We fit out insect exhibitions in parks and museums, each to its own site. For the coming seasons we need a giant wasp that stands in one place and moves as if alive.

1. Visitors walk all round it and see it at eye level. It must read as a wasp from every side, and what holds it up must not spoil the outline.
2. In any position it stays within 2.5 m long, 3.2 m across and 2.3 m high.
3. Wings, head and abdomen each move on their own signal, at 20 to 35 cycles a minute: the wings through at least 25°, the head at least 15° each way, the abdomen at least 5° each way.
4. It runs up to 8 hours a day, 200 days a year, outdoors in rain and in wind up to 10 m/s. Before a storm, site staff can prepare it by hand.
5. It stands free on level paving. We may not drill the ground.
6. It weighs no more than 75 kg. Made ready for transport, it passes a double door 1.8 m wide, and two people complete it on site with hand tools.
7. A parked wing takes a 75 N push square to its tip, and the end of a foot takes 200 N downward, without a lasting bend.
8. Our cabinet supplies 24 V DC at up to 16 A and one 24 V run signal for each movement, through a five-pole keyed round connector. Running power is at most 240 W. After a power cut nothing may move until its signal is given afresh.
9. Site technicians must reach the mechanism and electronics, and replace a worn drive, without cutting the skin.
10. Tell us whether the public must be kept back by a barrier.
11. We expect to order 30 a year. It is a mid-priced exhibit: cost matters, but it must not look cheap.

The designer's answer:

The loads are modest, but they sit at the ends of long arms. A push of 75 N on a wing 1.5 m long is about 110 N m at its root. A 200 N tread 250 mm out on a foot is 50 N m. The weight of the whole figure, about 63 kg, matters less than either.

**Standing on six thin legs**

A post under the thorax would be the simplest support, but it shows from every side and blocks access from below. I let the legs carry the figure. Each has a core of 27 x 2.5 steel tube, welded to an open base of 35 mm square tube, 1,300 x 1,000 mm. The parts above the legs weigh about 38 kg, or 62 N a leg. Even if the hind leg, the longest, were a free cantilever, 62 N x 0.95 m = 59 N m on 1,080 mm³ gives 55 MPa.

The base needs no anchors. The weight resists tipping sideways with 618 N x 0.5 m = 309 N m. Wind of 10 m/s presses with 60 Pa, so a generous 1.5 m² at 1 m height gives 60 x 1.2 x 1.5 = 108 N m.

Each leg's three tubes lie in one plane. It can be welded flat in a jig, and its foam cover splits on the same plane, so one moulded half serves both the left and the right leg.

A foot reaches out past the base in the air. Its core is a 12 mm C45 rod, bonded in a welded socket. A tread on the end of the foot gives 200 x 251 / 170 = 296 MPa. On the points of the claws, 63 mm further out, it gives 200 x 314 / 170 = 369 MPa and would bend plain C45, which yields at about 340. So the rod is quenched and tempered, for a yield of about 490.

**Three movements, each from a motor that never reverses**

Eight hours a day for 200 days is 2.4 million wing beats a year. Reversing actuators would need limit switches and would change direction twice a beat. I use worm gear motors that turn one way and rock each joint through a crank and rod. The geometry sets the travel and the worm holds the joint, so there are no brakes. All three motors sit on the fixed chassis, and no wire crosses a joint.

*Wings.* The fore- and hindwing of a side share one root plate and one hinge. I estimate 17 N m from their weight. Wind on about 0.3 m² of forewing is 22 N, another 17 N m. A motor straight on the hinge would need 34 N m. Through a 15 mm crank and a 63 mm lever, one side needs 34 x 15 / 63 = 8.1 N m. That is over the 7.2 N m peak of the small motor used elsewhere, so two of those fail, and they would have to be kept in step. One larger motor, 15 N m at 25 rpm, drives both sides from one crank pin. In still air it needs 8.1 N m. With full wind against both sides it needs 16.2, above its lasting rating for part of each beat but below its 18 N m limit. The wings swing 27°.

*Head.* Nodding would open and close a gap at the neck. Rolling about the neck's own axis keeps the collar's gap constant and leaves the head nearly balanced. A 50 mm lever gives 18° each way. The 6 N m motor offers about 19 N m at the neck, and the head needs about 1.

*Abdomen.* A 145 mm lever gives 5.9° each way. Of the 17 N m weight, a spring takes 106 N x 46 mm = 4.9 N m. The crank then needs 12.1 / 0.145 x 0.015 = 1.3 N m of 6. The motor could manage without the spring, which only eases the gear and rod.

**A wing that is thin and still takes a push**

Each forewing has a rim of 10 x 2 S355 tube. Two bare rim legs have 170 mm³ between them, and 75 N x 1,468 mm would put 648 MPa in them: they bend for good. A 16 mm tube would be strong enough, but thick all the way to the tip. I weld a 6 mm rod under each edge instead, from the root out to 960 mm in front and 830 mm behind. Rod and tube work as one beam of 203 mm³, so the root sees 110,000 / 406 = 271 MPa, and about 30 more from weight. Yield is 355.

The same push turns the hinge with 75 x 1.17 + 17 = 105 N m, or 1.7 kN in the rod, whose weaker end is rated at 10 kN. The wings park near the crank's dead centre, where that force has an arm of only 3 mm. Each hub runs on two 6002 bearings. I estimate up to 2 kN on one, against a static rating of 2.85 kN.

The hindwing is shorter and has no rods, but a thicker rim. In 10 x 2 tube it would see 75 x 790 / 170 = 349 MPa before its own weight, and yield at about 70 N. In 12 x 2 tube it sees 75 x 790 / 272 = 218 MPa, and about 20 more from weight. That adds about 0.2 kg a side, or 0.5 N m at the hinge, within the estimate of 17.

The veins are cut sheet, and the membrane is amber polycarbonate, glued over the rim's crown.

**Chassis and skin at 30 a year**

The chassis is laser-cut S235 plate, 3 to 6 mm thick, that plugs together by tabs and halved joints before welding. This needs no press tools and little jigging. Bearing hubs are turned from tube and bored after the last weld on their wall, because welding pulls a finished seat out of round. The cranks are C45, keyed and pinched on their shafts.

A laminated hard shell would wear well, but it puts hard edges beside every moving joint. I mould the body in soft foam with a brushed elastic skin, in halves glued to the steel. Eyes, jaws and claws are printed resin. Coated cloth boots close the slits where the wings pass through the thorax. Head, belly and abdomen have drains, and the leg tubes drain through the rails.

**Cable, assembly and service**

One 9 mm cable enters at the left hind heel, lies in a groove of that leg's foam and ends on a hooded board in the thorax. The board limits the motors to 6, 3 and 3 A.

Base, legs and chassis are welded and painted first. Then come bearings, linkages and motors, and the mechanism runs bare before any foam goes on. The wings go on through their slits once the flanks are glued, with two M8 screws a side, and the hatch closes over them.

A back hatch on three screws uncovers the board, the wing screws and the head and wing linkages. A belly panel on three more uncovers the waist linkage. The thorax flanks are glued, which gives a clean skin but closes in the motors.

**Check against the brief**

The model below doesn't yet have the screwed flanks that this list calls for; they must be in it before release.

- Outline: met. Only the legs and a low frame hold the figure up.
- Size: met. It is 2.18 m long of 2.5, 2.81 m across of 3.2 with the wings parked, and 1.99 m high of 2.3 at the top of the stroke.
- Movement: met, with wings 27° (least 25°) at 25 a minute, head 18° (15°) and abdomen 5.9° (5°) each way at 30, all within 20 to 35.
- Duty and rain: to be tested, both the motors' life and the seams. The wing welds' fatigue, at 2.4 million beats a year, is still to be worked out.
- Wind of 10 m/s: strength met, as 22 N spread over a forewing loads it less than the 75 N push at its tip. The wing motor's heating is to be tested, as it then passes its 15 N m rating in each beat. So is the controller's overload trip. Set at this wind's estimated 16.2 N m, it might stop the wings in it, so it is set at 17.7, just under the 18 N m limit. The test must show that this margin of about a tenth is enough. Before a storm the wings must come off, because the base is not anchored. Whether the rest then stands isn't shown: its tipping must be worked out for the buyer's storm speed, and ballast added if needed.
- Free standing: met, 309 N m against 108.
- Mass: met by estimate, 63 kg of 75.
- Door: met. Without wings it is 1.6 m wide of 1.8 over the claws.
- Completion by two people: four M8 screws, the hatch and the boots. The time is to be tested.
- Wing push: met, with about 300 MPa of 355 on the forewings and 240 on the hindwings.
- Foot load: met by the rod, with 369 MPa of about 490 even on the points of the claws. The socket and the printed claws are to be tested under this tread.
- Supply: current met, as the limits add up to 12 A of 16, through a five-pole keyed plug with a run signal for each movement. Power is met by estimate: 240 W is 10 A, and with the wings at their 6 A limit 4 A is left for the head and abdomen, which need under a quarter of their motors' rated torque. It must be measured in full wind, and the head's and abdomen's limits lowered if it is over. The restart rule is the controller's task and is to be tested.
- Service: partly missed. Linkages and board are reached by screws, but changing a motor or hub means slitting and regluing a flank seam. The flanks must be held by screws, as the hatch is, and their seams sealed without glue, though they will show a little more. The neck collar reaches into the head, so it must unfasten from them and stay there. Three things have still to be worked out: where brackets for the screws clear the motors and the wing slits, how a flank comes off past the hind leg, and what keeps rain out of the seams.
- Barrier: yes, outside the wings' sweep. A hindwing passes about 30 mm from the hind knee, which frees a finger but not a hand. So the barrier must also stand beyond arm's reach of the wings, by ISO 13857 up to 1.5 m for a rail 1 m high.
- Price: not costed. Parts and hours at 30 a year must be priced before release.

design.py (build123d, millimetres) builds the pieces and their assembly, and ends with product, the parts list, where each made piece names the folder of its shop programs. Its other words: bodies: what moves as one, the first standing still; joins: how the copies of a body hold; joints: a tree, each at 0 in the pose drawn; loops: pins that close a linkage; springs: their two ends; cables: drawn only; order: each copy with the way it comes from, and how far; show: about six seconds of the product at work; slings: cloth or cord fast to two bodies; in_place: wound, tied or threaded where it sits; yearly: how many are made in a year; spec: the ratings, loads, sizes and flows of such a product; drives: what moves each axis. Part 1 of 4:

FILE: design.py
"""Giant animatronic wasp: a welded steel skeleton under foam, with three crank drives that roll the head, flap the wings and nod the abdomen."""

import math
from bisect import bisect
from functools import cache
from itertools import accumulate

from build123d import *


# x: the wasp's left, y: toward the tail. Thorax sizes count from BODY, on the neck axis under the wing roots.
BODY = Vector(0, -300, 835)

# Base
BASE_LENGTH, BASE_WIDTH = 1300, 1000
RAIL = 35
RAIL_WALL = 2.5
RAIL_CORNER = 3
RAIL_X = (BASE_WIDTH - RAIL) / 2
CABLE_D, LEAD_D, CABLE_BEND = 9, 7, 3.2  # the last in diameters
VENT_D, VENT_IN = 6, 25  # each leg breathes and drains through its rail, at least so far from the rail's end

# Legs: hip joint, knee (out from the hip, up, aside), y where the shin lands on the rail, height of the hip plate
LEGS = {"front": ((100, -445, 620), (188, 6, 0), -631, 735), "middle": ((118, -298, 590), (182, 77, 0), -45, 700), "hind": ((123, -91, 558), (259, 237, 39), 614, 692)}
TUBE_D, TUBE_WALL = 27, 2.5  # leg cores and spine
ROOT_X = 52  # where the legs meet the hip plates
HIP_LENGTH, HIP_WIDTH, HIP_T, HIP_CORNER_R, HIP_CUT = 144, 58, 6, 10, 19  # the cable passes the cut-back front corner
COXA = [(0, 42), (0.35, 41), (0.7, 33), (1.3, 27)]  # part of the length from the hip joint, radius
FEMUR = [(0, 34), (0.3, 34), (0.7, 30), (1, 27)]
SHIN = [(0, 27), (0.1, 27), (0.35, 23.5), (0.65, 21), (0.85, 22), (1, 26)]
KNEE_R = 28
ANKLE_UP, ANKLE_R = 30, 29  # along the shin from the rail
HEEL_LENGTH, HEEL_ANGLE = 42, {"front": 81, "middle": 70, "hind": 74}
CABLE_ASIDE, CABLE_ASIDE_AT_HIP = (TUBE_D + CABLE_D) / 2 + 0.2, 25.5  # the cable lies beside the left hind leg's tube
GROOVE_WIDTH, GROOVE_ASIDE_AT_HIP, GROOVED_R = 9.5, 20.5, 26  # in a groove of foam half A, which is thicker over it
HIP_STEP, HIP_MOUTH = 0.76, 0.88  # parts of the coxa from which the cable leaves the tube, and the groove lies open inside the thorax
HEEL_MOUTH, HEEL_TURN = 25, 14  # along the shin from the rail: where the groove opens, and where the cable turns out
CABLE_TIES, TIE_STRAP, TIE_HEAD = (95, 125), (4.8, 1.3), (8, 7.9, 5.6)  # along the shin from the rail; width and thickness; the head's sizes
BEAD_ROOM = 5  # foam stays clear of the welds at both ends of a leg
FOOT_SOCKET_D, FOOT_SOCKET_WALL, FOOT_ROD_D = 16, 2, 12  # the rod's C45 is quenched and tempered
GLUE_PLAY = 0.1
FOOT_STRAIGHT, FOOT_ARCH_R, FOOT_ARCH = 20, 700, 19
FOOT_ROOT_R, FOOT_TIP_R = 21, 15
FOOT_RINGS, RING_R, RING_DEPTH = 10, 3, 1.5
FOOT_ROD_IN, FOOT_ROD_OUT, FOOT_SOCKET_HOLE = 38, 14, 16.25
FOOT_ROLL = {"front": 12, "middle": 85, "hind": 22}
CLAW = [(6, 0, 6, 9), (24, 0, 10, 9), (42, -4, 13, 6.5), (56, -11, 15, 4), (63, -16, 16, 2.5)]  # along, up, aside, radius; the points are blunt
CLAW_BASE = 22

# Thorax: y, bottom, top, half width
THORAX = [(-315, -70, 70, 72), (-280, -90, 97, 99), (-200, -126, 132, 127), (-120, -154, 157, 146), (-30, -175, 166, 150), (60, -188, 151, 139), (140, -194, 104, 119), (195, -196, 42, 99), (230, -196, -35, 78)]
THORAX_ROOM = [(-318, -46, 46, 48), (-280, -68, 73, 75), (-200, -105, 110, 106), (-120, -134, 137, 126), (-30, -155, 146, 130), (60, -168, 130, 119), (140, -174, 79, 98), (195, -176, 12, 78), (215, -176, -35, 66)]
THORAX_FULL = 2.3
PADS = [[(-112, 108), (-75, 98), (-58, 45), (-36, -20), (-32, -72), (-62, -100), (-100, -80), (-122, -24), (-148, 39), (-145, 88)], [(26, 34), (52, 20), (84, -20), (90, -60), (60, -54), (32, -12), (17, 16)], [(-290, 66), (-274, 80), (-264, 58), (-272, 38), (-288, 44)]]
CREASES = [[(-232, 108), (-252, 62), (-256, 10), (-240, -45), (-205, -100)], [(-172, 124), (-190, 55), (-175, -12), (-147, -72), (-128, -100)], [(-30, 72), (-8, -14), (24, -86), (56, -128)], [(124, -18), (144, -72), (158, -136)]]
NECK_WRINKLES = [[(-304, 30), (-301, 0), (-289, -32), (-276, -56)], [(-286, 22), (-270, -20), (-256, -52)], [(-210, 90), (-216, 26), (-204, -32)]]
CREASE_HALF_WIDTH, CREASE_DEPTH, PAD_RISE = 8, 4, 2
HATCH = [(-58, 140), (160, -4)]  # the back lifts off along this line
HATCH_NOSE, HATCH_NOSE_HALF = -248, 58  # and reaches forward over the head's linkage
WING_SLIT = [(-34, 80), (72, 0), (102, -6), (112, 2), (131, 2), (131, 20), (58, 96), (4, 139), (-34, 135)]  # clears the whole stroke
SLIT_FLOORS, SLIT_STEP = (17, 13), 48  # its floor lies so far under the parked forewing's plane, ahead of this v and behind it
FLAP_T, FLAP_R, FLAP_CROWN, FLAP_TURNS = 1.5, 260, (122, 50, 85), (18, 59, 24)  # the cloth over a slit is drawn with one curve
FLAP = [(-112, -35), (-57, -72), (-46, -58), (-53, -53), (-59, -38), (-49, -31), (17, 1), (36, 1), (54, 13), (97, 39), (103, 33), (112, 31), (117, 46), (91, 60), (48, 45), (-22, 26), (-88, 16)]  # laps 12 on the hatch
HATCH_SCREWS, HATCH_BOSS_D, HATCH_FLOOR, HATCH_WELL_D = (-163, -45, 25), 30, 10, 17
SLEEVE_D, SLEEVE_BORE, HATCH_WASHER_T = 10, 5.3, 1.2  # the screws of hatch and belly panel clamp sleeves, not foam
BELLY_HALF, BELLY_FROM, BELLY_TO, BELLY_TOP = 52, -185, 150, -70
DRAINS, DRAIN_D = (12, 125), 10
SEAT_DEPTH = 3  # bulkheads sit this deep in the foam

# Head, about its own origin on the neck axis: height, back, front, half width
HEAD_Y = -440
HEAD = [(-222, 10, 55, 35), (-205, -10, 68, 60), (-185, -28, 77, 73), (-135, -60, 98, 86), (-75, -85, 108, 96), (-5, -98, 100, 100), (55, -100, 80, 96), (100, -88, 54, 78), (125, -68, 30, 54), (137, -42, 2, 20)]
HEAD_ROOM = [(-160, -5, 50, 22), (-135, -35, 70, 52), (-75, -62, 84, 66), (-5, -76, 76, 63), (55, -78, 56, 58), (95, -62, 30, 44), (110, -40, 4, 20)]
HEAD_DRAIN_D = 16  # in the seam behind the jaws; it straddles the head plate, and so drains the room on both sides of it
HEAD_FULL = 2.6
HEAD_PLATE = [(0, 113), (42, 104), (65, 78), (67, 30), (69, -40), (60, -110), (38, -152), (0, -166)]
HEAD_PLATE_WINDOWS = [(68, 54), (-62, 80), (-128, 36)]  # height, diameter
FACE_CREASE, CHEEK_CREASE = [(-100, 0), (70, 0)], [(-80, 66), (-120, 62), (-160, 58), (-178, 60)]  # height and aside, height and forward
EYE_AT, EYE_LEAN = (77, 3, 25), 7
EYE_HALF_HEIGHT, EYE_HALF_WIDTH, EYE_RISE, EYE_UP = 76, 61, 48, 5
EYE_WALL, EYE_FLANGE, EYE_FLANGE_T = 3, 4, 2
BEZEL_HALF_HEIGHT, BEZEL_HALF_WIDTH, BEZEL_DOWN, BEZEL_T, BEZEL_EDGE = 99, 77, 9, 11, 3.5
LABRUM_AT, LABRUM_LEAN = (0, -77, -150), 20
LABRUM = [(0, 60), (24, 42), (37, 5), (28, -35), (13, -58), (0, -61)]
LABRUM_STEPS = [(0, 1), (9, 1), (15, 0.88), (20, 0.6)]  # height, size
LABRUM_GROOVE_R = 4.5
JAW_AT, JAW_LEAN = (54, -38, -172), 8
JAW = [(24, 0, 19), (44, 7, 21), (72, 13, 22), (104, 8, 15), (129, -3, 7), (141, -10, 3)]  # down, out, radius; the point is blunt
JAW_FOLDS, JAW_FOLD_R, JAW_FOLD_DEPTH = (6, 16), 4, 2
ANTENNA_ROOT, ANTENNA_ELBOW, ANTENNA_TIP = (55, -2, 75), (78, -188, 107), (113, -538, -100)
ANTENNA_SOCKET_D, ANTENNA_SOCKET_WALL, ANTENNA_SOCKET_LENGTH = 12, 3, 36
ANTENNA_WIRE_D, ANTENNA_WIRE_BEND, ANTENNA_WIRE_IN, ANTENNA_WIRE_SHORT = 6, 25, 6, 20
SCAPE_ROOT_R, SCAPE_END = 18, [(-90, 15.5), (-35, 14.5), (0, 16.5)]  # from the elbow, radius
FLAGELLUM_ROOT_R, FLAGELLUM_TIP_R, BEADS, BEAD_RISE, BEAD_LAP = 13.5, 8.5, 17, 1.5, 2
FLAGELLUM_BOW, FLAGELLUM_BOW_R = 10, 1800
COLLAR = [(0, 66), (8, 66), (13, 58), (18, 62), (23, 53), (29, 49), (46, 49)]  # forward from the thorax, radius
COLLAR_BORE, NECK_HOLE = 41, 49.5  # radii

# Abdomen, along its axis from the waist pin: distance, radius
WAIST = (230, -120)
DROOP = 16
ABDOMEN = [(52, 82), (110, 133), (200, 162), (320, 168), (450, 159), (600, 128), (720, 87), (810, 49), (846, 24), (856, 0)]
ABDOMEN_ROOM = [(50, 50), (110, 100), (200, 136), (320, 143), (450, 134), (600, 102), (720, 60), (780, 28), (792, 0)]
ABDOMEN_DRAIN = 585  # in the seam, at the lowest point of the room
SEGMENTS = (92, 168, 255, 355, 460, 570, 680)
SEGMENT_GROOVE_R, SEGMENT_GROOVE_DEPTH, BELLY_RING_DEPTH = 5, 3.5, 0.6
BOOT_R, BOOT_WALL, BOOT_LIP, WAIST_HOLE = 63, 7, 16, 63.5
BOOT_PEAK, BOOT_PEAK_WALL = 25, 4  # above and below, the lip reaches so many degrees past the pin, and stays under the thorax through a nod
BOOT_FOLDS = [(24, 58), (32, 64), (39, 60), (46, 70), (52, 70)]
SPINE_FROM, SPINE_TO = 45, 760
CAGE_ROD_D, CAGE_BEND, CAGE_LAP, STRINGERS = 6, 20, 28, 4
HOOPS = [(185, 132, 8), (385, 141, -1), (600, 102, -15)]  # distance, radius, slope of the stringers
CAGE_FROM, CAGE_SHOULDERS, CAGE_TO = 84, (160, 640), 722

# Wings, flat: u along the span from the root, v toward the trailing edge. Rim corners: u, v, bend radius
WING_ROOT, WING_SWEEP, WING_RISE, WING_PITCH = (100, 0, 80), 21.6, 21, 43
HIND_ROOT, HIND_SWEEP, HIND_RISE, HIND_DROP = (4, 42), 33, 11, 10
RIM_D, RIM_WALL = 10, 2
HIND_RIM_D = 12  # the hindwing has no spars; its thicker rim hangs lower, so that the crown stays level with the veins
SPAR_D, SPAR_ENDS = 6, {"front": 960, "rear": 830}  # a rod under each edge of the forewing makes one deep beam with the rim, from the root out to this u
FORE_RIM = [(8, -15, 0), (225, -84, 700), (680, -110, 3000), (1440, -22, 150), (1528, 52, 50), (1440, 148, 170), (965, 226, 650), (290, 68, 1500), (8, 43, 0)]
HIND_RIM = [(30, 0, 0), (560, -56, 1650), (795, -25, 220), (890, 8, 22), (795, 47, 220), (505, 103, 350), (30, 54, 0)]
FORE_VEINS = [[(30, 6), (210, 6), (329, 18), (397, 4), (437, -15), (488, -52), (580, -108)], [(210, 6), (290, -92)], [(241, 10), (345, 85)], [(329, 18), (453, 79), (515, 124)], [(453, 79), (574, 79), (696, 117), (862, 210)], [(433, -13), (567, 30), (662, 55), (829, 124), (1000, 224)], [(662, 55), (782, 45), (950, 90), (1202, 199)], [(468, -37), (599, -36), (796, 7), (951, 10), (1080, -18), (1235, -53)], [(951, 10), (1127, 63), (1356, 171)]]
HIND_VEINS = [[(40, 20), (280, 6), (450, 14), (549, 38), (650, 82)], [(450, 14), (575, 0), (694, 13), (810, 53)], [(40, 38), (270, 49), (350, 67), (425, 100)], [(262, 48), (350, 42), (449, 64), (522, 106)]]
VEIN_WIDTH, VEIN_T, VEIN_PLAY, MEMBRANE_T = 5, 3, 0.1, 0.5
UPPER_VEIN_T = 1.5  # the veins stand out on both faces, so a second lattice lies on the membrane
RIM_LAP = 3  # membrane and upper lattice lie on the rim's crown, and reach so far past it
RIM_LET_IN, VEIN_TAB, MEMBRANE_LAP = 30, 12, 10  # the forewing's rim lies on the root plate, the hindwing's in slots of it; behind them the veins are one strip, on which the membrane ends
SPAR_LET_IN = 25  # the spars lie flush in slots of the root plate, under the rim's ends
ROOT_PLATE_T, ROOT_PRONG, ROOT_HEEL, ROOT_CORNER_R, ROOT_SCREWS = 6, 12, 8, 3, [(17, -2), (17, 28)]
WING_SEAT_T, WING_SEAT_OUT, WING_SEAT_EDGES, WING_SEAT_LAP, ROOT_SCREW_HOLE = 8, 30, (-26, 44), 6, 8.4

PLATE_T, YOKE_T, BULKHEAD_T, TRAY_T = 6, 5, 4, 3  # a tapped plate is at least as thick as its screw
WELD_PLAY = 0.3  # where one piece passes through another and is welded
TAB, TAB_PLAY, HALVING = 8, 0.2, 5  # the plates plug together by tabs and halved joints before they are welded
SIDE_IN = 33
SIDE_OUT = SIDE_IN + PLATE_T
NECK_BULKHEAD_Y, MOTOR_BULKHEAD_Y, REAR_BULKHEAD_Y = -256, -175, 170
SIDE_FRONT_TOP, SIDE_TOP, SIDE_REAR_TOP, SIDE_REAR_BOTTOM, SIDE_TAIL_R = -52, 35, -17, -146, 20
TIE_D, TIE_WALL, TIES = 16, 2, [(46, -44), (-46, -44), (-52, 36)]
YOKE_TOP, YOKE_BOSS_R, YOKE_WINDOW, YOKE_WINDOW_Z = 112, 13, (64, 36), 76
BAR_WIDTH = 40
TRAY_FROM, TRAY_LENGTH = 5, 108
ACCESS_D, LIGHTENING_D, GATE_WIDTH = 20, 46, 40
SIDE_WINDOW, MOTOR_BULKHEAD_WINDOWS = (138, -105, 40), [(84, 4), (-84, 4), (0, -60)]
BUFFER_D, BUFFER_HEIGHT, BUFFER_STUD, BUFFER_X = 20, 15, 10, 11

# Pivots: bore, outside, width, inner ring's outside
B6002, B6004 = (15, 32, 9, 20.4), (20, 42, 12, 27)
HOUSING_TIGHT, SEAT_PLAY, END_PLAY = 0.02, 0.01, 0.15  # outer rings are pressed in; inner rings slide on, and float by the last on each side
END_GAP, LEAD_IN = 4, 0.5
WING_HINGE, WING_HUB_Y = (76, 67), -13
WING_HUB_D, WING_HUB_LENGTH, WING_HUB_BORE, WING_SHOULDER_D = 40, 110, 28, 19
HUB_D, HUB_LENGTH, HUB_BORE, SHOULDER_D = 50, 2 * (SIDE_IN - END_GAP), 37, 25
AXLE_BORE, SLIP = 8.5, 0.25
SPIGOT_D, SPINDLE_FLATS, SPINDLE_THREAD, SPINDLE_THREAD_LENGTH, SPINDLE_RELIEF_D = 18, 14, 12, 20, 9.4

THROW, CRANK_D, CRANK_T, CRANK_BOSS, CRANK_BOSS_D, CRANK_GAP = 15, 46, 13, 3, 15, 1
PINCH_Y, PINCH_SEAT, PINCH_WELL_D, PINCH_SLIT = 12.5, 9, 10.5, 2
PIN_PLAY, PIN_SHORT, PIN_THREAD = 0.02, 0.5, 18  # the wing crank's own pin, which its bolt clamps both balls on
LEVER_T, LEVER_EYE_R, LEVER_PLAY = 8, 11, 0.3
HEAD_LEVER, WING_LEVER, WAIST_LEVER = 50, 63, 145
SHORT_ROD, WING_ROD = 66, 116
ROD_SLEEVE_D, ROD_SLEEVE_FROM, ROD_SLEEVE_LENGTH, ROD_SLEEVE_THREAD, TOMMY_HOLE = 16, 40, 48, 18, 4
LEVER_BOSS = [(2, 18), (LEVER_T, 14), (3, 13)]  # flange, spigot, and the nose that lets the rod end tilt: length, diameter
HEAD_MOTOR_Z, HEAD_MOTOR_LEAN, HEAD_CRANK_ANGLE = 70, 50, 150
WING_CRANK_ANGLE, WING_LEVER_RISE = 78, 13.5  # the wings park at the foot of their stroke, over 30 clear of the hind knees
WAIST_LEVER_RISE, TONGUE_WIDTH, TONGUE_LENGTH = 5.5, 20, 30
WAIST_ARM_R = 18  # the arm is slim, to swing between the spring and the rear bulkhead
GUSSET_WIDTH, GUSSET_TOE = 26, 3
HORN, HORN_BACK, HORN_R, HOOK_EYE_R, HOOK_HOLE, HOOK_SINK, ANCHOR_WIDTH, ANCHOR_T = 46, 8, 9, 6, 5, 6.5, 16, 5
SPRING_WIRE, SPRING_D, SPRING_COILS, SPRING_FREE, SPRING_FITTED = 3.2, 22, 17, 89, 102  # inside the hooks; 63 to 140 N, 490 MPa in a hook at most

# Rod ends, ISO 12240-4: ball's diameter and width, eye's diameter and width, reach from the ball's centre, thread length
MALE_END = dict(bore=8, pitch=1.25, ball=15.88, width=12, eye=24, thick=9, reach=42, thread=25)
FEMALE_END = {**MALE_END, "eye": 22, "reach": 36, "thread": 16}
BIG_END = dict(bore=12, pitch=1.75, ball=22.23, width=16, eye=32, thick=12, reach=54, thread=33)
BALL_WIDTH = MALE_END["width"]

# Guard and clips
GUARD = [(0, 29), (32, 29), (42, 24), (67, 0)]  # forward from the bulkhead, inner radius: keeps the foam off the head crank
GUARD_WALL, GUARD_EAR_X, GUARD_EAR_T, GUARD_EAR_HEIGHT = 2.5, 38, 5, 12
CLIP_SPOT, CLIP_SCREW_X, CLIP_AXIS_Z, CLIP_LEGS = (-40, 12), 12, 5.8, 1.8  # P-clip for the lead of the head motor
CLIP_WIDTH, CLIP_T, CLIP_LINER, CLIP_BEND, CLIP_END = 12, 0.8, 1.5, 1.5, 18

# Wiper-type worm gear motors: shaft along +z from the mounting face, can along +x
SMALL_MOTOR = dict(case=80, thick=36, stand=12, can=60, offset=33, reach=130, shaft=12, shoulder=16, key=4, key_top=7.5, screw=6, lug=6, lugs=[(25, -43), (-50, 0), (20, 76)])
LARGE_MOTOR = dict(case=92, thick=42, stand=15, can=70, offset=38, reach=155, shaft=16, shoulder=20, key=5, key_top=10, screw=6, lug=10, lugs=[(30, -52), (-52, -30), (-52, 30)])
PILOT_D, PILOT_PLAY, KEYWAY_ROOM = 48, 0.4, 0.3  # a motor goes in with its crank on

# Junction board with the motors' drivers
BOARD_LENGTH, BOARD_WIDTH, BOARD_T, BOARD_HOLE, BOARD_EDGE, STANDOFF = 96, 76, 1.6, 3.2, 4, 8
BOARD_HOLES = [(i * (BOARD_LENGTH / 2 - BOARD_EDGE), j * (BOARD_WIDTH / 2 - BOARD_EDGE - 5)) for i in (-1, 1) for j in (-1, 1)]
POLE_PITCH, POLE_HOLE, POLE_Y, HEADER_DEPTH, HEADER_HEIGHT, PLUG_DEPTH, PLUG_HEIGHT = 5.08, 1.4, 28, 10, 8.6, 10, 15  # MSTB plug-in terminals
TERMINALS = {"supply": (16, -1, 5), "wings": (-18, -1, 4), "head": (-18, 1, 4), "waist": (16, 1, 4)}  # x, side, poles
HOOD_HEIGHT, HOOD_WALL, HOOD_ROOM, HOOD_SKIRT, HOOD_EAVES, HOOD_WINDOW, HOOD_POST_D = 18.4, 2, 0.5, 3, 10, 64, 7.5

# The cable on the floor, from the plug to the base
PLUG_AT = Vector(1480, -135, 15)
FLOOR_RUN = [(1177, 87), (906, 287), (708, 434), (564, 584)]
CLEARANCE = {3: 3.4, 5: 5.5, 6: 6.6, 8: 9}
TAP_DRILL, TAP_ROOM = {8: 6.8, 12: 10.2}, 3

X, Y, Z = Vector(1, 0, 0), Vector(0, 1, 0), Vector(0, 0, 1)
ON_BASE = (Align.CENTER, Align.CENTER, Align.MIN)
UNDER_BASE = (Align.CENTER, Align.CENTER, Align.MAX)


# ---- Places

def sin(degrees):
    return math.sin(math.radians(degrees))


def cos(degrees):
    return math.cos(math.radians(degrees))


def frame(origin, z, x=None):
    """A place with its z along z, and its x as near to x as can be."""
    z = Vector(z).normalized()
    x = Vector(x) if x is not None else X if abs(z.X) < 0.9 else Y
    return Plane(origin, x_dir=x - z * x.dot(z), z_dir=z).location


def spot(place, x=0, y=0, z=0):
    return (place * Pos(x, y, z)).position


def way(place, x=0, y=0, z=0):
    return spot(place, x, y, z) - place.position


def flipped(v):
    return Vector(-v.X, v.Y, v.Z)


def opposite(place):
    """The same place on the wasp's right, for a piece that is symmetric about its XY plane."""
    return frame(flipped(place.position), -flipped(way(place, z=1)), flipped(way(place, x=1)))


def both(place):
    return [place, opposite(place)]


def inside(x, y, z):
    return BODY + Vector(x, y, z)


def crossing(a, ra, b, rb, side):
    """Where the circles about a and b meet."""
    a, span = Vector(a), Vector(b) - Vector(a)
    along = (ra**2 - rb**2 + span.length**2) / (2 * span.length)
    return a + span.normalized() * along + Z.cross(span).normalized() * side * math.sqrt(ra**2 - along**2)


@cache
def leg(name):
    """The left leg's plane, and in it: root, hip joint, knee, ankle and landing."""
    hip, (out, up, aside), y, top = LEGS[name]
    hip, landing = Vector(hip), Vector(RAIL_X, y, RAIL)
    heading = Vector(landing.X - hip.X, landing.Y - hip.Y).normalized()
    knee = hip + heading * out + Z * up + heading.cross(Z) * aside
    normal = (landing - hip).cross(knee - hip).normalized()
    root = Vector(ROOT_X, hip.Y - (normal.X * (ROOT_X - hip.X) + normal.Z * (top - hip.Z)) / normal.Y, top)
    plane = Plane(hip, x_dir=Z.cross(normal), z_dir=normal)
    root, knee, landing = (Vector(*tuple(plane.to_local_coords(p))[:2]) for p in (root, knee, landing))
    return plane.location, root, Vector(), knee, landing + (knee - landing).normalized() * ANKLE_UP, landing


def along(a, b):
    return frame(a, Z, b - a)


def leg_tube(name, k):
    """Place in the leg's plane, length, and the normals of both cuts for coxa (0), femur (1) or shin (2)."""
    place, root, hip, knee, _, landing = leg(name)
    points, level = [root, hip, knee, landing], way(place.inverse(), z=-1)
    ways = [(b - a).normalized() for a, b in zip(points, points[1:])]
    cuts = [level, ways[0] + ways[1], ways[1] + ways[2], level]
    own = along(points[k], points[k + 1])
    return own, (points[k + 1] - points[k]).length, *(way(own.inverse(), *n).normalized() for n in cuts[k : k + 2])


def heel(name):
    _, _, _, knee, ankle, _ = leg(name)
    return frame(ankle, Z, ankle - knee) * Rot(0, 0, HEEL_ANGLE[name])


def foot_place(name):
    return leg(name)[0] * heel(name) * Pos(HEEL_LENGTH, 0, 0) * Rot(-FOOT_ROLL[name], 0, 0)


def arch(part):
    """A place on the foot's centre line, x along it."""
    return Pos(FOOT_STRAIGHT, -FOOT_ARCH_R) * Rot(0, 0, -FOOT_ARCH * part) * Pos(0, FOOT_ARCH_R)


def hip_spot(name):
    return spot(leg(name)[0], *leg(name)[1]) - BODY


def head_linkage(angle):
    """Crank pin and lever pin in x and z, and the lever's lean from upright."""
    pin = Vector(THROW * cos(angle), HEAD_MOTOR_Z + THROW * sin(angle))
    tip = crossing((0, 0), HEAD_LEVER, pin, SHORT_ROD, -1)
    return pin, tip, math.degrees(math.atan2(tip.X, tip.Y))


HEAD_PIN, HEAD_TIP, HEAD_LEAN = head_linkage(HEAD_CRANK_ANGLE)
HEAD_SWING = [f(head_linkage(a)[2] for a in range(360)) - HEAD_LEAN for f in (min, max)]
HEAD_ROLL = -sum(HEAD_SWING) / 2

WING_BALL_X = BIG_END["width"] / 2
WING_TIP = Vector(WING_HINGE) + Vector(-cos(WING_LEVER_RISE), sin(WING_LEVER_RISE)) * WING_LEVER
WING_PIN_Y, WING_PIN_UP = THROW * cos(WING_CRANK_ANGLE), THROW * sin(WING_CRANK_ANGLE)
WING_MOTOR_Z = WING_TIP.Y - WING_PIN_UP - math.sqrt(WING_ROD**2 - WING_PIN_Y**2 - (WING_TIP.X - WING_BALL_X) ** 2)


def wing_angle(angle):
    """How far the wing is down when its crank has turned so far from level."""
    pin = (WING_BALL_X, WING_MOTOR_Z + THROW * sin(angle))
    tip = crossing(WING_HINGE, WING_LEVER, pin, math.sqrt(WING_ROD**2 - (THROW * cos(angle)) ** 2), -1)
    return math.degrees(math.asin((tip.Y - WING_HINGE[1]) / WING_LEVER)) - WING_LEVER_RISE


WING_SWING = [f(wing_angle(a) for a in range(360)) for f in (min, max)]

WAIST_ARM = Vector(-cos(WAIST_LEVER_RISE), sin(WAIST_LEVER_RISE))
WAIST_TIP = Vector(WAIST) + WAIST_ARM * WAIST_LEVER
WAIST_MOTOR = WAIST_TIP + WAIST_ARM.cross(Z) * math.sqrt(SHORT_ROD**2 - THROW**2)
WAIST_PIN = WAIST_MOTOR + WAIST_ARM * THROW
WAIST_SWING = [f(WAIST_ARM.get_signed_angle(crossing(WAIST, WAIST_LEVER, WAIST_MOTOR + Vector(cos(a), sin(a)) * THROW, SHORT_ROD, 1) - Vector(WAIST), Z) for a in range(360)) for f in (min, max)]
WAIST_BALL_X = -(LEVER_T + BALL_WIDTH) / 2
SPRING_REAR = inside(0, WAIST[0] - HOOK_HOLE / 2, WAIST[1] + HORN)
SPRING_FRONT = SPRING_REAR - Y * SPRING_FITTED
ANCHOR_AT = SPRING_FRONT - Y * (HOOK_HOLE + ANCHOR_WIDTH) / 2

HEAD_MOTOR_AT = frame(inside(0, MOTOR_BULKHEAD_Y + PLATE_T / 2, HEAD_MOTOR_Z), -Y, (-sin(HEAD_MOTOR_LEAN), 0, -cos(HEAD_MOTOR_LEAN)))
WING_MOTOR_AT = frame(inside(SIDE_OUT, 0, WING_MOTOR_Z), -X, -Y)
WAIST_MOTOR_AT = frame(inside(-SIDE_OUT, WAIST_MOTOR.X, WAIST_MOTOR.Y), X, -Y)
HEAD_BALL_Y = MOTOR_BULKHEAD_Y - PLATE_T / 2 - CRANK_GAP - CRANK_T - CRANK_BOSS - BALL_WIDTH / 2
HEAD_LEVER_Y = HEAD_BALL_Y - (BALL_WIDTH + LEVER_T) / 2
NECK_REAR = HEAD_LEVER_Y - LEVER_T / 2 - END_GAP
NECK_FRONT = NECK_REAR - HUB_LENGTH
YOKES = [WING_HUB_Y + s * (WING_HUB_LENGTH / 2 + END_GAP + YOKE_T / 2) for s in (-1, 1)]
WING_LEVER_Y = -(BALL_WIDTH + LEVER_T) / 2 - LEVER_BOSS[-1][0]
TRAY_TOP, TRAY_FOOT = Vector(YOKES[1] + YOKE_T / 2, SIDE_TOP), Vector(REAR_BULKHEAD_Y - BULKHEAD_T / 2, SIDE_REAR_TOP)
TRAY_AT = frame(inside(0, TRAY_TOP.X, TRAY_TOP.Y), (0, TRAY_TOP.Y - TRAY_FOOT.Y, TRAY_FOOT.X - TRAY_TOP.X), Y) * Pos(TRAY_FROM + TRAY_LENGTH / 2, 0, TRAY_T / 2)
BOARD_AT = TRAY_AT * Pos(0, 0, TRAY_T / 2 + STANDOFF)

TERMINAL_SEATS = {name: frame((x, side * POLE_Y, BOARD_T), Z, X * side) for name, (x, side, _) in TERMINALS.items()}

HEAD_AT = Pos(inside(0, HEAD_Y, 0)) * Rot(0, HEAD_ROLL, 0)
UPRIGHT = Plane((0, 0, 0), x_dir=Z, z_dir=X)
EYE_SEAT = frame(EYE_AT, (cos(EYE_LEAN), 0, sin(EYE_LEAN)), Z)
LABRUM_SEAT = frame(LABRUM_AT, (0, -cos(LABRUM_LEAN), -sin(LABRUM_LEAN)), X)
JAW_SEAT = frame(JAW_AT, (0, -cos(JAW_LEAN), -sin(JAW_LEAN)), -Z)
SCAPE, FLAGELLUM = Vector(ANTENNA_ELBOW) - Vector(ANTENNA_ROOT), Vector(ANTENNA_TIP) - Vector(ANTENNA_ELBOW)
ANTENNA_SEAT = frame(ANTENNA_ROOT, FLAGELLUM.cross(SCAPE), SCAPE)
ELBOW_AT = Pos(SCAPE.length, 0) * Rot(0, 0, -SCAPE.get_angle(FLAGELLUM))
ANTENNA_SOCKET_AT = frame(ANTENNA_ROOT, SCAPE.cross(Y), SCAPE)
ABDOMEN_AT = frame(inside(0, *WAIST), X, (0, cos(DROOP), -sin(DROOP)))
FORE_AT = Pos(inside(*WING_ROOT)) * Rot(0, 0, WING_SWEEP) * Rot(0, -WING_RISE, 0) * Rot(-WING_PITCH, 0, 0)
HIND_ON_FORE = Pos(*HIND_ROOT, -HIND_DROP) * Rot(0, 0, HIND_SWEEP) * Rot(0, -HIND_RISE, 0)
ROOT_PLATE_AT = FORE_AT * Pos(0, 0, (ROOT_PLATE_T - RIM_D) / 2)
FORE_RIM_AT = ROOT_PLATE_AT * Pos(0, 0, (SPAR_D + RIM_D) / 2)
FLAP_AT = Pos(inside(*FLAP_CROWN)) * Rot(0, 0, FLAP_TURNS[0]) * Rot(0, *FLAP_TURNS[1:])
WING_SEAT_AT = FORE_AT * Pos(0, 0, -(RIM_D + WING_SEAT_T) / 2)


# ---- Sculpted bodies

def smooth(knots, rows, at):
    """The row at a place between the knots, on curves that never overshoot the given rows."""
    steps = [b - a for a, b in zip(knots, knots[1:])]
    rates = [[(v - u) / h for u, v in zip(a, b)] for a, b, h in zip(rows, rows[1:], steps)]
    slopes = [rates[0], *([2 * p * q / (p + q) if p * q > 0 else 0 for p, q in zip(a, b)] for a, b in zip(rates, rates[1:])), rates[-1]]
    k = min(max(bisect(knots, at) - 1, 0), len(steps) - 1)
    t, h = (at - knots[k]) / steps[k], steps[k]
    return [(1 + 2 * t) * (1 - t) ** 2 * a + t * (1 - t) ** 2 * h * p + t * t * (3 - 2 * t) * b + t * t * (t - 1) * h * q for a, b, p, q in zip(rows[k], rows[k + 1], slopes[k], slopes[k + 1])]


def even(rows, count):
    knots = [0, *accumulate(math.hypot(b[0] - a[0], max(abs(v - u) for u, v in zip(a[1:], b[1:]))) for a, b in zip(rows, rows[1:]))]
    return [smooth(knots, rows, knots[-1] * k / (count - 1)) for k in range(count)]


def row_at(rows, at):
    fine = even(rows, 60)
    return smooth([r[0] for r in fine], fine, at)


def side_curve(x, low, high, width, full, count=12, relief=lambda *point: 0):
    """Half of a section, from the top round to the bottom. full: 2 is an ellipse, 3 fuller. relief: how far the skin stands out at a point."""
    fine = [Vector(x, (low + high) / 2 + (high - low) / 2 * math.copysign(abs(cos(a)) ** (2 / full), cos(a)), width * abs(sin(a)) ** (2 / full) * (0 < a < 180)) for a in range(181)]
    run = [0, *accumulate((b - a).length for a, b in zip(fine, fine[1:]))]
    points = [fine[0] + Y * relief(*fine[0])]
    for k in range(1, count):
        i = bisect(run, s := run[-1] * k / count) - 1
        point = fine[i] + (fine[i + 1] - fine[i]) * ((s - run[i]) / (run[i + 1] - run[i]))
        points.append(point + (fine[i + 1] - fine[i]).cross(X).normalized() * relief(*point))
    return Edge.make_spline([*points, fine[-1] - Y * relief(*fine[-1])], [Z * (run[-1] / count), -Z * (run[-1] / count)], parameters=list(range(count + 1)), scale=False)


def lofted(rows, full, plane, whole=False, relief=None):
    """The left half of a body through its rows, or all of it."""
    sections = []
    for row in even(rows, 80 if relief else 24):
        curve = side_curve(*row, full, 56, relief) if relief else side_curve(*row, full)
        sections.append(plane * Wire([curve, curve.mirror(Plane.XY) if whole else Edge.make_line(curve @ 1, curve @ 0)]))
    return Solid.make_loft(sections)


def spun(points, arc=180, round_start=False, round_end=False, arcs=0):
    """A limb along x through (distance, radius), on the +z side of its plane. Its outline is one spline, or so many arcs."""
    (a, ra), (b, rb) = points[0], points[-1]
    outline = Edge.make_spline([Vector(p) for p in points])
    with BuildPart() as limb:
        with BuildSketch():
            with BuildLine():
                add([Edge.make_three_point_arc(*(outline @ ((k + t) / arcs) for t in (0, 0.5, 1))) for k in range(arcs)] or outline)
                if round_start:
                    RadiusArc((a - ra, 0), (a, ra), ra)
                else:
                    Line((a, 0), (a, ra))
                if round_end:
                    RadiusArc((b, rb), (b + rb, 0), rb)
                elif rb:
                    Line((b, rb), (b, 0))
                Line((b + rb * round_end, 0), (a - ra * round_start, 0))
            make_face()
        revolve(axis=Axis.X, revolution_arc=arc)
    return limb.part


def piped(path, radius):
    return Solid.sweep(Face(Wire.make_circle(radius, Plane(path @ 0, z_dir=path % 0))), Wire(path.edges()))


def rod(a, b, d):
    a, b = Vector(a), Vector(b)
    return Solid.make_cylinder(d / 2, (b - a).length, Plane(a, z_dir=b - a))


def prism(points, plane, depth):
    return Solid.extrude(plane.offset(-depth) * Face(Wire.make_polygon([(*p, 0) for p in points])), plane.z_dir * 2 * depth)


def other_half(part, plane=Plane.XY):
    with BuildPart() as half:
        add(part)
        mirror(about=plane, mode=Mode.REPLACE)
    return half.part


# ---- Sawn tube

def sawn(length, d, wall, start=X, end=X):
    """Round tube along x; start and end are the normals of its cuts."""
    with BuildPart() as tube:
        with BuildSketch(Plane.YZ.offset(-2 * d)):
            Circle(d / 2)
            if wall < d / 2:
                Circle(d / 2 - wall, mode=Mode.SUBTRACT)
        extrude(amount=length + 4 * d)
        split(bisect_by=Plane((0, 0, 0), z_dir=start), keep=Keep.TOP)
        split(bisect_by=Plane((length, 0, 0), z_dir=end), keep=Keep.BOTTOM)
    return tube.part


def rail(length):
    """Mitred along x, with its outer face toward -y."""
    with BuildPart() as tube:
        with BuildSketch(Plane.YZ):
            RectangleRounded(RAIL, RAIL, RAIL_CORNER)
            Rectangle(RAIL - 2 * RAIL_WALL, RAIL - 2 * RAIL_WALL, mode=Mode.SUBTRACT)
        extrude(amount=length / 2, both=True)
        for s in (-1, 1):
            split(bisect_by=Plane((s * (length - RAIL) / 2, 0, 0), z_dir=(s, 1, 0)), keep=Keep.BOTTOM)
    return tube.part


VENTS = [max(y, VENT_IN - BASE_LENGTH / 2) for _, _, y, _ in LEGS.values()]


def side_rail(hand):
    with BuildPart() as tube:
        add(rail(BASE_LENGTH))
        with Locations(*[(hand * y, 0, RAIL / 2) for y in VENTS]):
            Hole(VENT_D / 2)
    return tube.part


def make_right_rail():
    return side_rail(-1)


def make_left_rail():
    return side_rail(1)


def make_front_rail():
    return rail(BASE_WIDTH)


def make_rear_rail():
    return rail(BASE_WIDTH)


def socket_hole(name):
    """In a shin tube's own frame: on its axis, with z toward the foot."""
    place = leg_tube(name, 2)[0].inverse() * heel(name)
    return frame(place.position, way(place, x=1))


def make_leg_tube(name, k):
    _, length, start, end = leg_tube(name, k)
    with BuildPart() as tube:
        add(sawn(length, TUBE_D, TUBE_WALL, start, end))
        if k == 2:
            with Locations(socket_hole(name)):
                Cylinder(FOOT_SOCKET_HOLE / 2, TUBE_D, align=ON_BASE, mode=Mode.SUBTRACT)
    return tube.part


def make_right_leg_tube(name, k):
    return other_half(make_leg_tube(name, k))


ANTENNA_SOCKET_CUT = way(ANTENNA_SOCKET_AT.inverse(), y=-1)


def socket(length, d, wall, cut):
    with BuildPart() as tube:
        add(sawn(length, d, wall, cut))
        with Locations(frame((length, 0, 0), X)):
            Hole((d - 2 * wall + GLUE_PLAY) / 2)
    return tube.part


@cache
def make_foot_socket():
    return socket(HEEL_LENGTH, FOOT_SOCKET_D, FOOT_SOCKET_WALL, X)


def make_antenna_socket():
    return socket(ANTENNA_SOCKET_LENGTH, ANTENNA_SOCKET_D, ANTENNA_SOCKET_WALL, ANTENNA_SOCKET_CUT)


TIE_LENGTH = MOTOR_BULKHEAD_Y + PLATE_T / 2 - NECK_BULKHEAD_Y + BULKHEAD_T / 2


def make_neck_tie():
    return sawn(TIE_LENGTH, TIE_D, TIE_WALL)


def make_spine():
    return sawn(SPINE_TO - SPINE_FROM, TUBE_D, TUBE_WALL)


# ---- Bent rod and tube

def bent_line(corners):
    """Straights through (x, y, bend radius), rounded at each corner."""
    points, edges = [Vector(x, y) for x, y, _ in corners], []
    here = points[0]
    for a, b, c, (_, _, r) in zip(points, points[1:], points[2:], corners[1:]):
        come, go = (b - a).normalized(), (c - b).normalized()
        reach = r * math.tan(math.radians(come.get_angle(go)) / 2)
        edges += [Edge.make_line(here, b - come * reach), Edge.make_tangent_arc(b - come * reach, come, b + go * reach)]
        here = b + go * reach
    return Wire([*edges, Edge.make_line(here, points[-1])])


def bent(corners, d, wall=None):
    path = bent_line(corners)
    with BuildPart() as wire:
        with BuildSketch(Plane(path @ 0, x_dir=Z, z_dir=path % 0)):
            Circle(d / 2)
            if wall:
                Circle(d / 2 - wall, mode=Mode.SUBTRACT)
        sweep(path=path)
    return wire.part


def stringer_corners():
    """Out from the spine, along the inside of each hoop, and back."""
    lying = (TUBE_D + CAGE_ROD_D) / 2
    lines = [(s, r - CAGE_ROD_D / cos(slope), sin(slope) / cos(slope)) for s, r, slope in HOOPS]
    meets = [(b[1] - a[1] + a[2] * a[0] - b[2] * b[0]) / (a[2] - b[2]) for a, b in zip(lines, lines[1:])]
    knees = [(s, line[1] + line[2] * (s - line[0])) for s, line in zip((CAGE_SHOULDERS[0], *meets, CAGE_SHOULDERS[1]), (lines[0], *lines))]
    return [(CAGE_FROM - CAGE_LAP, lying, 0), *((s, r, CAGE_BEND) for s, r in [(CAGE_FROM, lying), *knees, (CAGE_TO, lying)]), (CAGE_TO + CAGE_LAP, lying, 0)]


FOOT_CORNER = FOOT_STRAIGHT + FOOT_ARCH_R * math.tan(math.radians(FOOT_ARCH / 2))
FOOT_LINE = [(-FOOT_ROD_IN, 0, 0), (FOOT_CORNER, 0, FOOT_ARCH_R), (*tuple(spot(arch(1), FOOT_ROD_OUT))[:2], 0)]
FLAGELLUM_LINE = [(*tuple(spot(ELBOW_AT, FLAGELLUM.length * part, up))[:2], r) for part, up, r in ((0, 0, ANTENNA_WIRE_BEND), (0.5, FLAGELLUM.length / 2 * math.tan(math.radians(FLAGELLUM_BOW / 2)), FLAGELLUM_BOW_R), (1, 0, 0))]
ANTENNA_WIRE_END = Vector(FLAGELLUM_LINE[2][:2]) + (Vector(FLAGELLUM_LINE[1][:2]) - Vector(FLAGELLUM_LINE[2][:2])).normalized() * ANTENNA_WIRE_SHORT
ANTENNA_LINE = [(ANTENNA_WIRE_IN, 0, 0), *FLAGELLUM_LINE[:2], (ANTENNA_WIRE_END.X, ANTENNA_WIRE_END.Y, 0)]


@cache
def make_foot_rod():
    return bent(FOOT_LINE, FOOT_ROD_D)


@cache
def make_antenna_wire():
    return bent(ANTENNA_LINE, ANTENNA_WIRE_D)


@cache
def make_stringer():
    return bent(stringer_corners(), CAGE_ROD_D)


def make_hoop(k):
    with BuildPart() as hoop:
        Torus(HOOPS[k][1], CAGE_ROD_D / 2)
    return hoop.part


@cache
def make_forewing_rim():
    return bent(FORE_RIM, RIM_D, RIM_WALL)


def spar_corners(edge):
    """Along the forewing's rim, from the slot in the root plate to the spar's end."""
    corners, end = FORE_RIM if edge == "front" else FORE_RIM[::-1], SPAR_ENDS[edge]
    points = [Vector(u, v) for u, v, _ in corners]
    k = next(k for k, point in enumerate(points) if point.X > end)
    first, last = (points[1] - points[0]).normalized(), (points[k] - points[k - 1]).normalized()
    root, tip = points[0] + first * (RIM_LET_IN - SPAR_LET_IN), points[k] - last * ((points[k].X - end) / last.X)
    return [(root.X, root.Y, 0), *corners[1:k], (tip.X, tip.Y, 0)]


@cache
def make_forewing_front_spar():
    return bent(spar_corners("front"), SPAR_D)


@cache
def make_forewing_rear_spar():
    return bent(spar_corners("rear"), SPAR_D)


@cache
def make_hindwing_rim():
    return bent(HIND_RIM, HIND_RIM_D, RIM_WALL)


# ---- Cut sheet, each about its middle plane

def wing_face(corners):
    line = bent_line(corners)
    return Face(Wire([*line.edges(), Edge.make_line(line @ 1, line @ 0)]))


def cut_root(start):
    with BuildSketch() as root:
        with Locations((start, 0)):
            Rectangle(300, 300, align=(Align.MAX, Align.CENTER))
    return root.sketch


def along_rim(corners, half_width):
    return Face(bent_line(corners).offset_2d(half_width))


def vein_pattern(corners, lines):
    with BuildSketch() as pattern:
        for points in lines:
            with BuildLine():
                Spline(*points)
            trace(line_width=VEIN_WIDTH)
        add(cut_root(corners[0][0] + RIM_LET_IN + VEIN_TAB))
        add(wing_face(corners), mode=Mode.INTERSECT)
    return pattern.sketch


def veins(corners, lines, rim_d=RIM_D):
    """Welded inside the rim, level with its crown."""
    with BuildPart() as lattice:
        with BuildSketch():
            add(vein_pattern(corners, lines))
            add(cut_root(corners[0][0] + RIM_LET_IN), mode=Mode.SUBTRACT)
            add(along_rim(corners, math.sqrt(VEIN_T * (rim_d - VEIN_T)) + VEIN_PLAY), mode=Mode.SUBTRACT)
        extrude(amount=VEIN_T / 2, both=True)
    return lattice.part


def glued_on(face, corners, thickness):
    """With a border over the rim's crown."""
    with BuildPart() as sheet:
        with BuildSketch():
            add(face)
            add(along_rim(corners, RIM_LAP))
            add(cut_root(corners[0][0] + RIM_LET_IN + VEIN_TAB - MEMBRANE_LAP), mode=Mode.SUBTRACT)
        extrude(amount=thickness / 2, both=True)
    return sheet.part


@cache
def make_forewing_veins():
    return veins(FORE_RIM, FORE_VEINS)


@cache
def make_hindwing_veins():
    return veins(HIND_RIM, HIND_VEINS, HIND_RIM_D)


@cache
def make_forewing_upper_veins():
    return glued_on(vein_pattern(FORE_RIM, FORE_VEINS), FORE_RIM, UPPER_VEIN_T)


@cache
def make_hindwing_upper_veins():
    return glued_on(vein_pattern(HIND_RIM, HIND_VEINS), HIND_RIM, UPPER_VEIN_T)


def make_forewing_membrane():
    return glued_on(wing_face(FORE_RIM), FORE_RIM, MEMBRANE_T)


def make_hindwing_membrane():
    return glued_on(wing_face(HIND_RIM), HIND_RIM, MEMBRANE_T)


def rim_ends(place, corners):
    """Both ends of a rim in the plane of the root plate, with x along the tube."""
    for end, toward in (corners[:2], corners[:-3:-1]):
        start, run = spot(place, *end[:2]), spot(place, *toward[:2]) - spot(place, *end[:2])
        yield frame((start.X, start.Y, 0), Z, run)


@cache
def make_root_plate():
    """Carries both wings of a side, and comes off its seat with two screws."""
    fore_front, fore_rear, hind_front, hind_rear = ends = [*rim_ends(Pos(), FORE_RIM), *rim_ends(HIND_ON_FORE, HIND_RIM)]
    outline = [(fore_front, -ROOT_HEEL, -ROOT_PRONG), (fore_front, RIM_LET_IN, -ROOT_PRONG), (fore_rear, RIM_LET_IN, 0), (hind_front, RIM_LET_IN, -ROOT_PRONG), (hind_rear, RIM_LET_IN, ROOT_PRONG), (hind_rear, -ROOT_HEEL, ROOT_PRONG), (fore_rear, -ROOT_HEEL, ROOT_PRONG)]
    with BuildPart() as plate:
        with BuildSketch() as face:
            Polygon(*[tuple(spot(*corner))[:2] for corner in outline], align=None)
            fillet(face.vertices(), ROOT_CORNER_R)
            for pair, d, let_in in ((ends[:2], SPAR_D, SPAR_LET_IN), (ends[2:], HIND_RIM_D, RIM_LET_IN)):
                with Locations(*[end * Pos(RIM_LET_IN - let_in - 1, 0) for end in pair]):
                    Rectangle(2 * RIM_LET_IN, d + WELD_PLAY, align=(Align.MIN, Align.CENTER), mode=Mode.SUBTRACT)
            with Locations(*ROOT_SCREWS):
                Circle(ROOT_SCREW_HOLE / 2, mode=Mode.SUBTRACT)
        extrude(amount=ROOT_PLATE_T / 2, both=True)
    return plate.part

def make_wing_seat():
    """The hub passes aslant through its notch."""
    hinge = WING_SEAT_AT.inverse() * frame(inside(WING_HINGE[0], 0, WING_HINGE[1]), Y)
    lead = way(hinge, z=1)
    centre, slope = hinge.position - lead * (hinge.position.Z / lead.Z), abs(lead.Z)
    aft = Vector(lead.X, lead.Y).normalized()
    shift, reach = WING_SEAT_T / 2 * math.sqrt(1 - slope**2) / slope, WING_HUB_D / 2 / slope
    with BuildPart() as plate:
        with BuildSketch():
            outline = [centre - aft * (reach - WING_SEAT_LAP), *(Vector(WING_SEAT_OUT, v) for v in WING_SEAT_EDGES), centre + aft * (reach + shift + WING_SEAT_LAP)]
            Polygon(*[(p.X, p.Y) for p in outline], align=None)
            with Locations(frame(centre, Z, aft)):
                Rectangle(2 * shift, WING_HUB_D + WELD_PLAY, mode=Mode.SUBTRACT)
                with Locations((-shift, 0), (shift, 0)):
                    Ellipse(reach + WELD_PLAY, (WING_HUB_D + WELD_PLAY) / 2, mode=Mode.SUBTRACT)
            with Locations(*ROOT_SCREWS):
                Circle(8 / 2, mode=Mode.SUBTRACT)  # M8
        extrude(amount=WING_SEAT_T / 2, both=True)
    return plate.part


SIDE_X = [s * (SIDE_IN + PLATE_T / 2) for s in (1, -1)]
NOSE_TAB_Z = SIDE_FRONT_TOP - 3 * TAB


def tab_slots(spots, width, height):
    with BuildSketch() as slots:
        with Locations(*spots):
            Rectangle(width + TAB_PLAY, height + TAB_PLAY)
    return slots.sketch


def make_hip_plate():
    with BuildPart() as plate:
        with BuildSketch():
            half = [(HIP_LENGTH / 2 - HIP_CUT, -HIP_WIDTH / 2), (HIP_LENGTH / 2, 0), (HIP_LENGTH / 2, HIP_WIDTH / 2)]
            outline = Polygon(*half, *[(-x, y) for x, y in half[::-1]], align=None)
            fillet(outline.vertices(), HIP_CORNER_R)
            add(tab_slots([(x, s * HIP_WIDTH / 2) for x in SIDE_X for s in (1, -1)], PLATE_T, 2 * TAB), mode=Mode.SUBTRACT)
            Circle(5 / 2, mode=Mode.SUBTRACT)  # M5, for the belly panel
        extrude(amount=HIP_T / 2, both=True)
    return plate.part


def lug_spots(place, motor):
    return [spot(place, *lug) - BODY for lug in motor["lugs"]]


def side_plate(place, motor, windows, gate=None):
    """x is the thorax's y, y its z. It stands on the three hip plates and ends in the waist's fork."""
    front, tail = MOTOR_BULKHEAD_Y + PLATE_T / 2, Vector(WAIST)
    steps = [(hip_spot(n).Y + s * HIP_WIDTH / 2, hip_spot(n).Z + HIP_T) for n in LEGS for s in (-1, 1)]
    yoke, anchor, tray = YOKES[0] - YOKE_T / 2 - HALVING, ANCHOR_AT - BODY, TRAY_AT.position - BODY
    outline = [(front, steps[0][1]), *steps[1:], (TRAY_FOOT.X - 20, SIDE_REAR_BOTTOM), (TRAY_FOOT.X + BULKHEAD_T, SIDE_REAR_BOTTOM), (tail.X, tail.Y - SIDE_TAIL_R), (tail.X, tail.Y + SIDE_TAIL_R), (tail.X - 30, tail.Y + SIDE_TAIL_R + 6), (TRAY_FOOT.X + BULKHEAD_T, SIDE_REAR_TOP), tuple(TRAY_FOOT)[:2], tuple(TRAY_TOP)[:2], (yoke, SIDE_TOP), (yoke, SIDE_FRONT_TOP + 10), (yoke - 10, SIDE_FRONT_TOP), (front, SIDE_FRONT_TOP)]
    shaft = place.position - BODY
    with BuildPart() as plate:
        with BuildSketch():
            Polygon(*outline, align=None)
            for (y, z), end in zip(steps, 3 * (Align.MIN, Align.MAX)):
                with Locations((y, z)):
                    Rectangle(TAB, HIP_T, align=(end, Align.MAX))
            with Locations((MOTOR_BULKHEAD_Y, NOSE_TAB_Z)):
                Rectangle(PLATE_T, 2 * TAB)
            with Locations(along(Vector(tray.Y, tray.Z), Vector(tray.Y, tray.Z) + TRAY_FOOT - TRAY_TOP) * Pos(0, -TRAY_T / 2)):
                Rectangle(2 * TAB, 2 * TRAY_T)
            add(tab_slots([(y, SIDE_TOP) for y in YOKES], YOKE_T, 2 * HALVING - TAB_PLAY), mode=Mode.SUBTRACT)
            add(tab_slots([(anchor.Y, anchor.Z)], TAB, ANCHOR_T), mode=Mode.SUBTRACT)
            with Locations(WAIST):
                Circle(SIDE_TAIL_R)
                Circle(CLEARANCE[8] / 2, mode=Mode.SUBTRACT)
            with Locations((shaft.Y, shaft.Z)):
                Circle((PILOT_D + PILOT_PLAY) / 2, mode=Mode.SUBTRACT)
            if gate:
                SlotCenterPoint((gate[0], SIDE_TOP), gate, GATE_WIDTH, mode=Mode.SUBTRACT)  # the wings' rods slide on to their pin through this
            with Locations(*[(p.Y, p.Z) for p in lug_spots(place, motor)]):
                Circle(motor["screw"] / 2, mode=Mode.SUBTRACT)  # tapped
            for y, z, d in windows:
                with Locations((y, z)):
                    Circle(d / 2, mode=Mode.SUBTRACT)
        extrude(amount=PLATE_T / 2, both=True)
    return plate.part


def make_left_side_plate():
    return side_plate(WING_MOTOR_AT, LARGE_MOTOR, [(WAIST_PIN.X + 4, WAIST_PIN.Y, ACCESS_D + 8), SIDE_WINDOW])


def make_right_side_plate():
    return side_plate(WAIST_MOTOR_AT, SMALL_MOTOR, [(WAIST_TIP.X, WAIST_TIP.Y, ACCESS_D - 4), SIDE_WINDOW, (CLIP_SPOT[0], CLIP_SPOT[1] - CLIP_SCREW_X, 5)], (WING_PIN_Y, WING_MOTOR_Z + WING_PIN_UP))  # the smallest hole is tapped M5


def bulkhead_face(y):
    """The thorax's room at y, with a rim that sits in the foam. x and y are the thorax's x and z."""
    _, low, high, width = row_at(THORAX_ROOM, y)
    curve = Plane((0, 0, 0), x_dir=-Z, z_dir=X) * side_curve(0, low - SEAT_DEPTH, high + SEAT_DEPTH, width + SEAT_DEPTH, THORAX_FULL)
    return Face(Wire([curve, curve.mirror(Plane.YZ)]))


BULKHEADS = [(NECK_BULKHEAD_Y, BULKHEAD_T), (MOTOR_BULKHEAD_Y, PLATE_T), (REAR_BULKHEAD_Y, BULKHEAD_T)]


def make_neck_bulkhead():
    with BuildPart() as plate:
        with BuildSketch():
            add(bulkhead_face(NECK_BULKHEAD_Y))
            Circle((HUB_D + WELD_PLAY) / 2, mode=Mode.SUBTRACT)
            SlotCenterPoint(HEAD_PIN + Y * ACCESS_D, HEAD_PIN, ACCESS_D, mode=Mode.SUBTRACT)  # for the key at the crank pin
            with Locations(*TIES):
                Circle((TIE_D + WELD_PLAY) / 2, mode=Mode.SUBTRACT)
        extrude(amount=BULKHEAD_T / 2, both=True)
    return plate.part


def make_motor_bulkhead():
    with BuildPart() as plate:
        with BuildSketch():
            add(bulkhead_face(MOTOR_BULKHEAD_Y))
            Circle(LIGHTENING_D / 2, mode=Mode.SUBTRACT)  # the rear neck bearing and its ram pass through
            add(tab_slots([(x, NOSE_TAB_Z) for x in SIDE_X], PLATE_T, 2 * TAB), mode=Mode.SUBTRACT)
            add(tab_slots([(0, YOKE_TOP + PLATE_T / 2)], 2 * TAB, PLATE_T), mode=Mode.SUBTRACT)
            with Locations(*TIES):
                Circle((TIE_D + WELD_PLAY) / 2, mode=Mode.SUBTRACT)
            with Locations((0, HEAD_MOTOR_Z)):
                Circle((PILOT_D + PILOT_PLAY) / 2, mode=Mode.SUBTRACT)
            with Locations(HEAD_TIP):
                Circle(ACCESS_D / 2 - 1, mode=Mode.SUBTRACT)
            with Locations(*MOTOR_BULKHEAD_WINDOWS):
                Circle(LIGHTENING_D / 2, mode=Mode.SUBTRACT)
            with Locations(*[(p.X, p.Z) for p in lug_spots(HEAD_MOTOR_AT, SMALL_MOTOR)]):
                Circle(SMALL_MOTOR["screw"] / 2, mode=Mode.SUBTRACT)  # tapped
            with Locations(*[(x, HEAD_MOTOR_Z + z) for x, z in GUARD_SCREWS]):
                Circle(5 / 2, mode=Mode.SUBTRACT)  # M5
        extrude(amount=PLATE_T / 2, both=True)
    return plate.part


def make_rear_bulkhead():
    with BuildPart() as plate:
        with BuildSketch():
            add(bulkhead_face(REAR_BULKHEAD_Y))
            with Locations((0, (SIDE_REAR_TOP + SIDE_REAR_BOTTOM) / 2)):
                Rectangle(2 * SIDE_OUT + WELD_PLAY, SIDE_REAR_TOP - SIDE_REAR_BOTTOM + WELD_PLAY, mode=Mode.SUBTRACT)
        extrude(amount=BULKHEAD_T / 2, both=True)
    return plate.part


def make_wing_yoke():
    x, z = WING_HINGE
    with BuildPart() as plate:
        with BuildSketch():
            half = [(SIDE_OUT + HALVING, SIDE_TOP - 2 * HALVING), (x + 3, z - YOKE_BOSS_R + 1), (x + 6, z + YOKE_BOSS_R - 2), (BAR_WIDTH / 2 + 6, YOKE_TOP)]
            Polygon(*half, *[(-a, b) for a, b in half[::-1]], align=None)
            with Locations((x, z), (-x, z)):
                Circle(YOKE_BOSS_R)
                Circle(CLEARANCE[8] / 2, mode=Mode.SUBTRACT)
            with Locations((0, YOKE_TOP + PLATE_T / 2)):
                Rectangle(2 * TAB, PLATE_T)
            add(tab_slots([(side, SIDE_TOP - 2 * HALVING) for side in SIDE_X], PLATE_T, 2 * HALVING - TAB_PLAY), mode=Mode.SUBTRACT)
            with Locations((0, YOKE_WINDOW_Z)):
                SlotOverall(*YOKE_WINDOW, mode=Mode.SUBTRACT)
        extrude(amount=YOKE_T / 2, both=True)
    return plate.part


BUFFER_SPOTS = [(s * BUFFER_X, WING_LEVER_Y) for s in (1, -1)]
BAR_FROM, BAR_TO = MOTOR_BULKHEAD_Y + PLATE_T / 2, YOKES[1] + YOKE_T / 2


def make_back_bar():
    with BuildPart() as bar:
        with BuildSketch():
            with Locations((0, BAR_FROM)):
                Rectangle(BAR_WIDTH, BAR_TO - BAR_FROM, align=(Align.CENTER, Align.MIN))
            with Locations((0, MOTOR_BULKHEAD_Y)):
                Rectangle(2 * TAB, PLATE_T)
            add(tab_slots([(0, y) for y in YOKES], 2 * TAB, YOKE_T), mode=Mode.SUBTRACT)
            with Locations(*[(0, y) for y in HATCH_SCREWS]):
                Circle(5 / 2, mode=Mode.SUBTRACT)  # M5
            with Locations(*BUFFER_SPOTS):
                Circle(6 / 2, mode=Mode.SUBTRACT)  # M6
        extrude(amount=PLATE_T / 2, both=True)
    return bar.part


def make_board_tray():
    with BuildPart() as tray:
        with BuildSketch():
            RectangleRounded(TRAY_LENGTH, 2 * SIDE_OUT + 8, 4)
            RectangleRounded(TRAY_LENGTH - 40, 2 * SIDE_IN - 24, 8, mode=Mode.SUBTRACT)
            add(tab_slots([(0, x) for x in SIDE_X], 2 * TAB, PLATE_T), mode=Mode.SUBTRACT)
            with Locations(*BOARD_HOLES):
                Circle(3 / 2, mode=Mode.SUBTRACT)  # M3
        extrude(amount=TRAY_T / 2, both=True)
    return tray.part


def hook_holes(at, thickness):
    """Both mouths of a hole for the spring's hook, which is countersunk."""
    return [frame((*at, s * thickness / 2), Z * s) for s in (1, -1)]


ANCHOR_EYE, HORN_EYE = (0, ANCHOR_WIDTH / 2), (-HORN * sin(DROOP), HORN * cos(DROOP))


def make_spring_anchor():
    with BuildPart() as plate:
        with BuildSketch():
            Rectangle(2 * SIDE_IN, ANCHOR_WIDTH)
            Rectangle(2 * SIDE_OUT, TAB)
            with Locations(ANCHOR_EYE):
                Circle(HOOK_EYE_R)
        extrude(amount=ANCHOR_T / 2, both=True)
        with Locations(*hook_holes(ANCHOR_EYE, ANCHOR_T)):
            CounterSinkHole(HOOK_HOLE / 2, HOOK_SINK / 2, counter_sink_angle=90)
    return plate.part
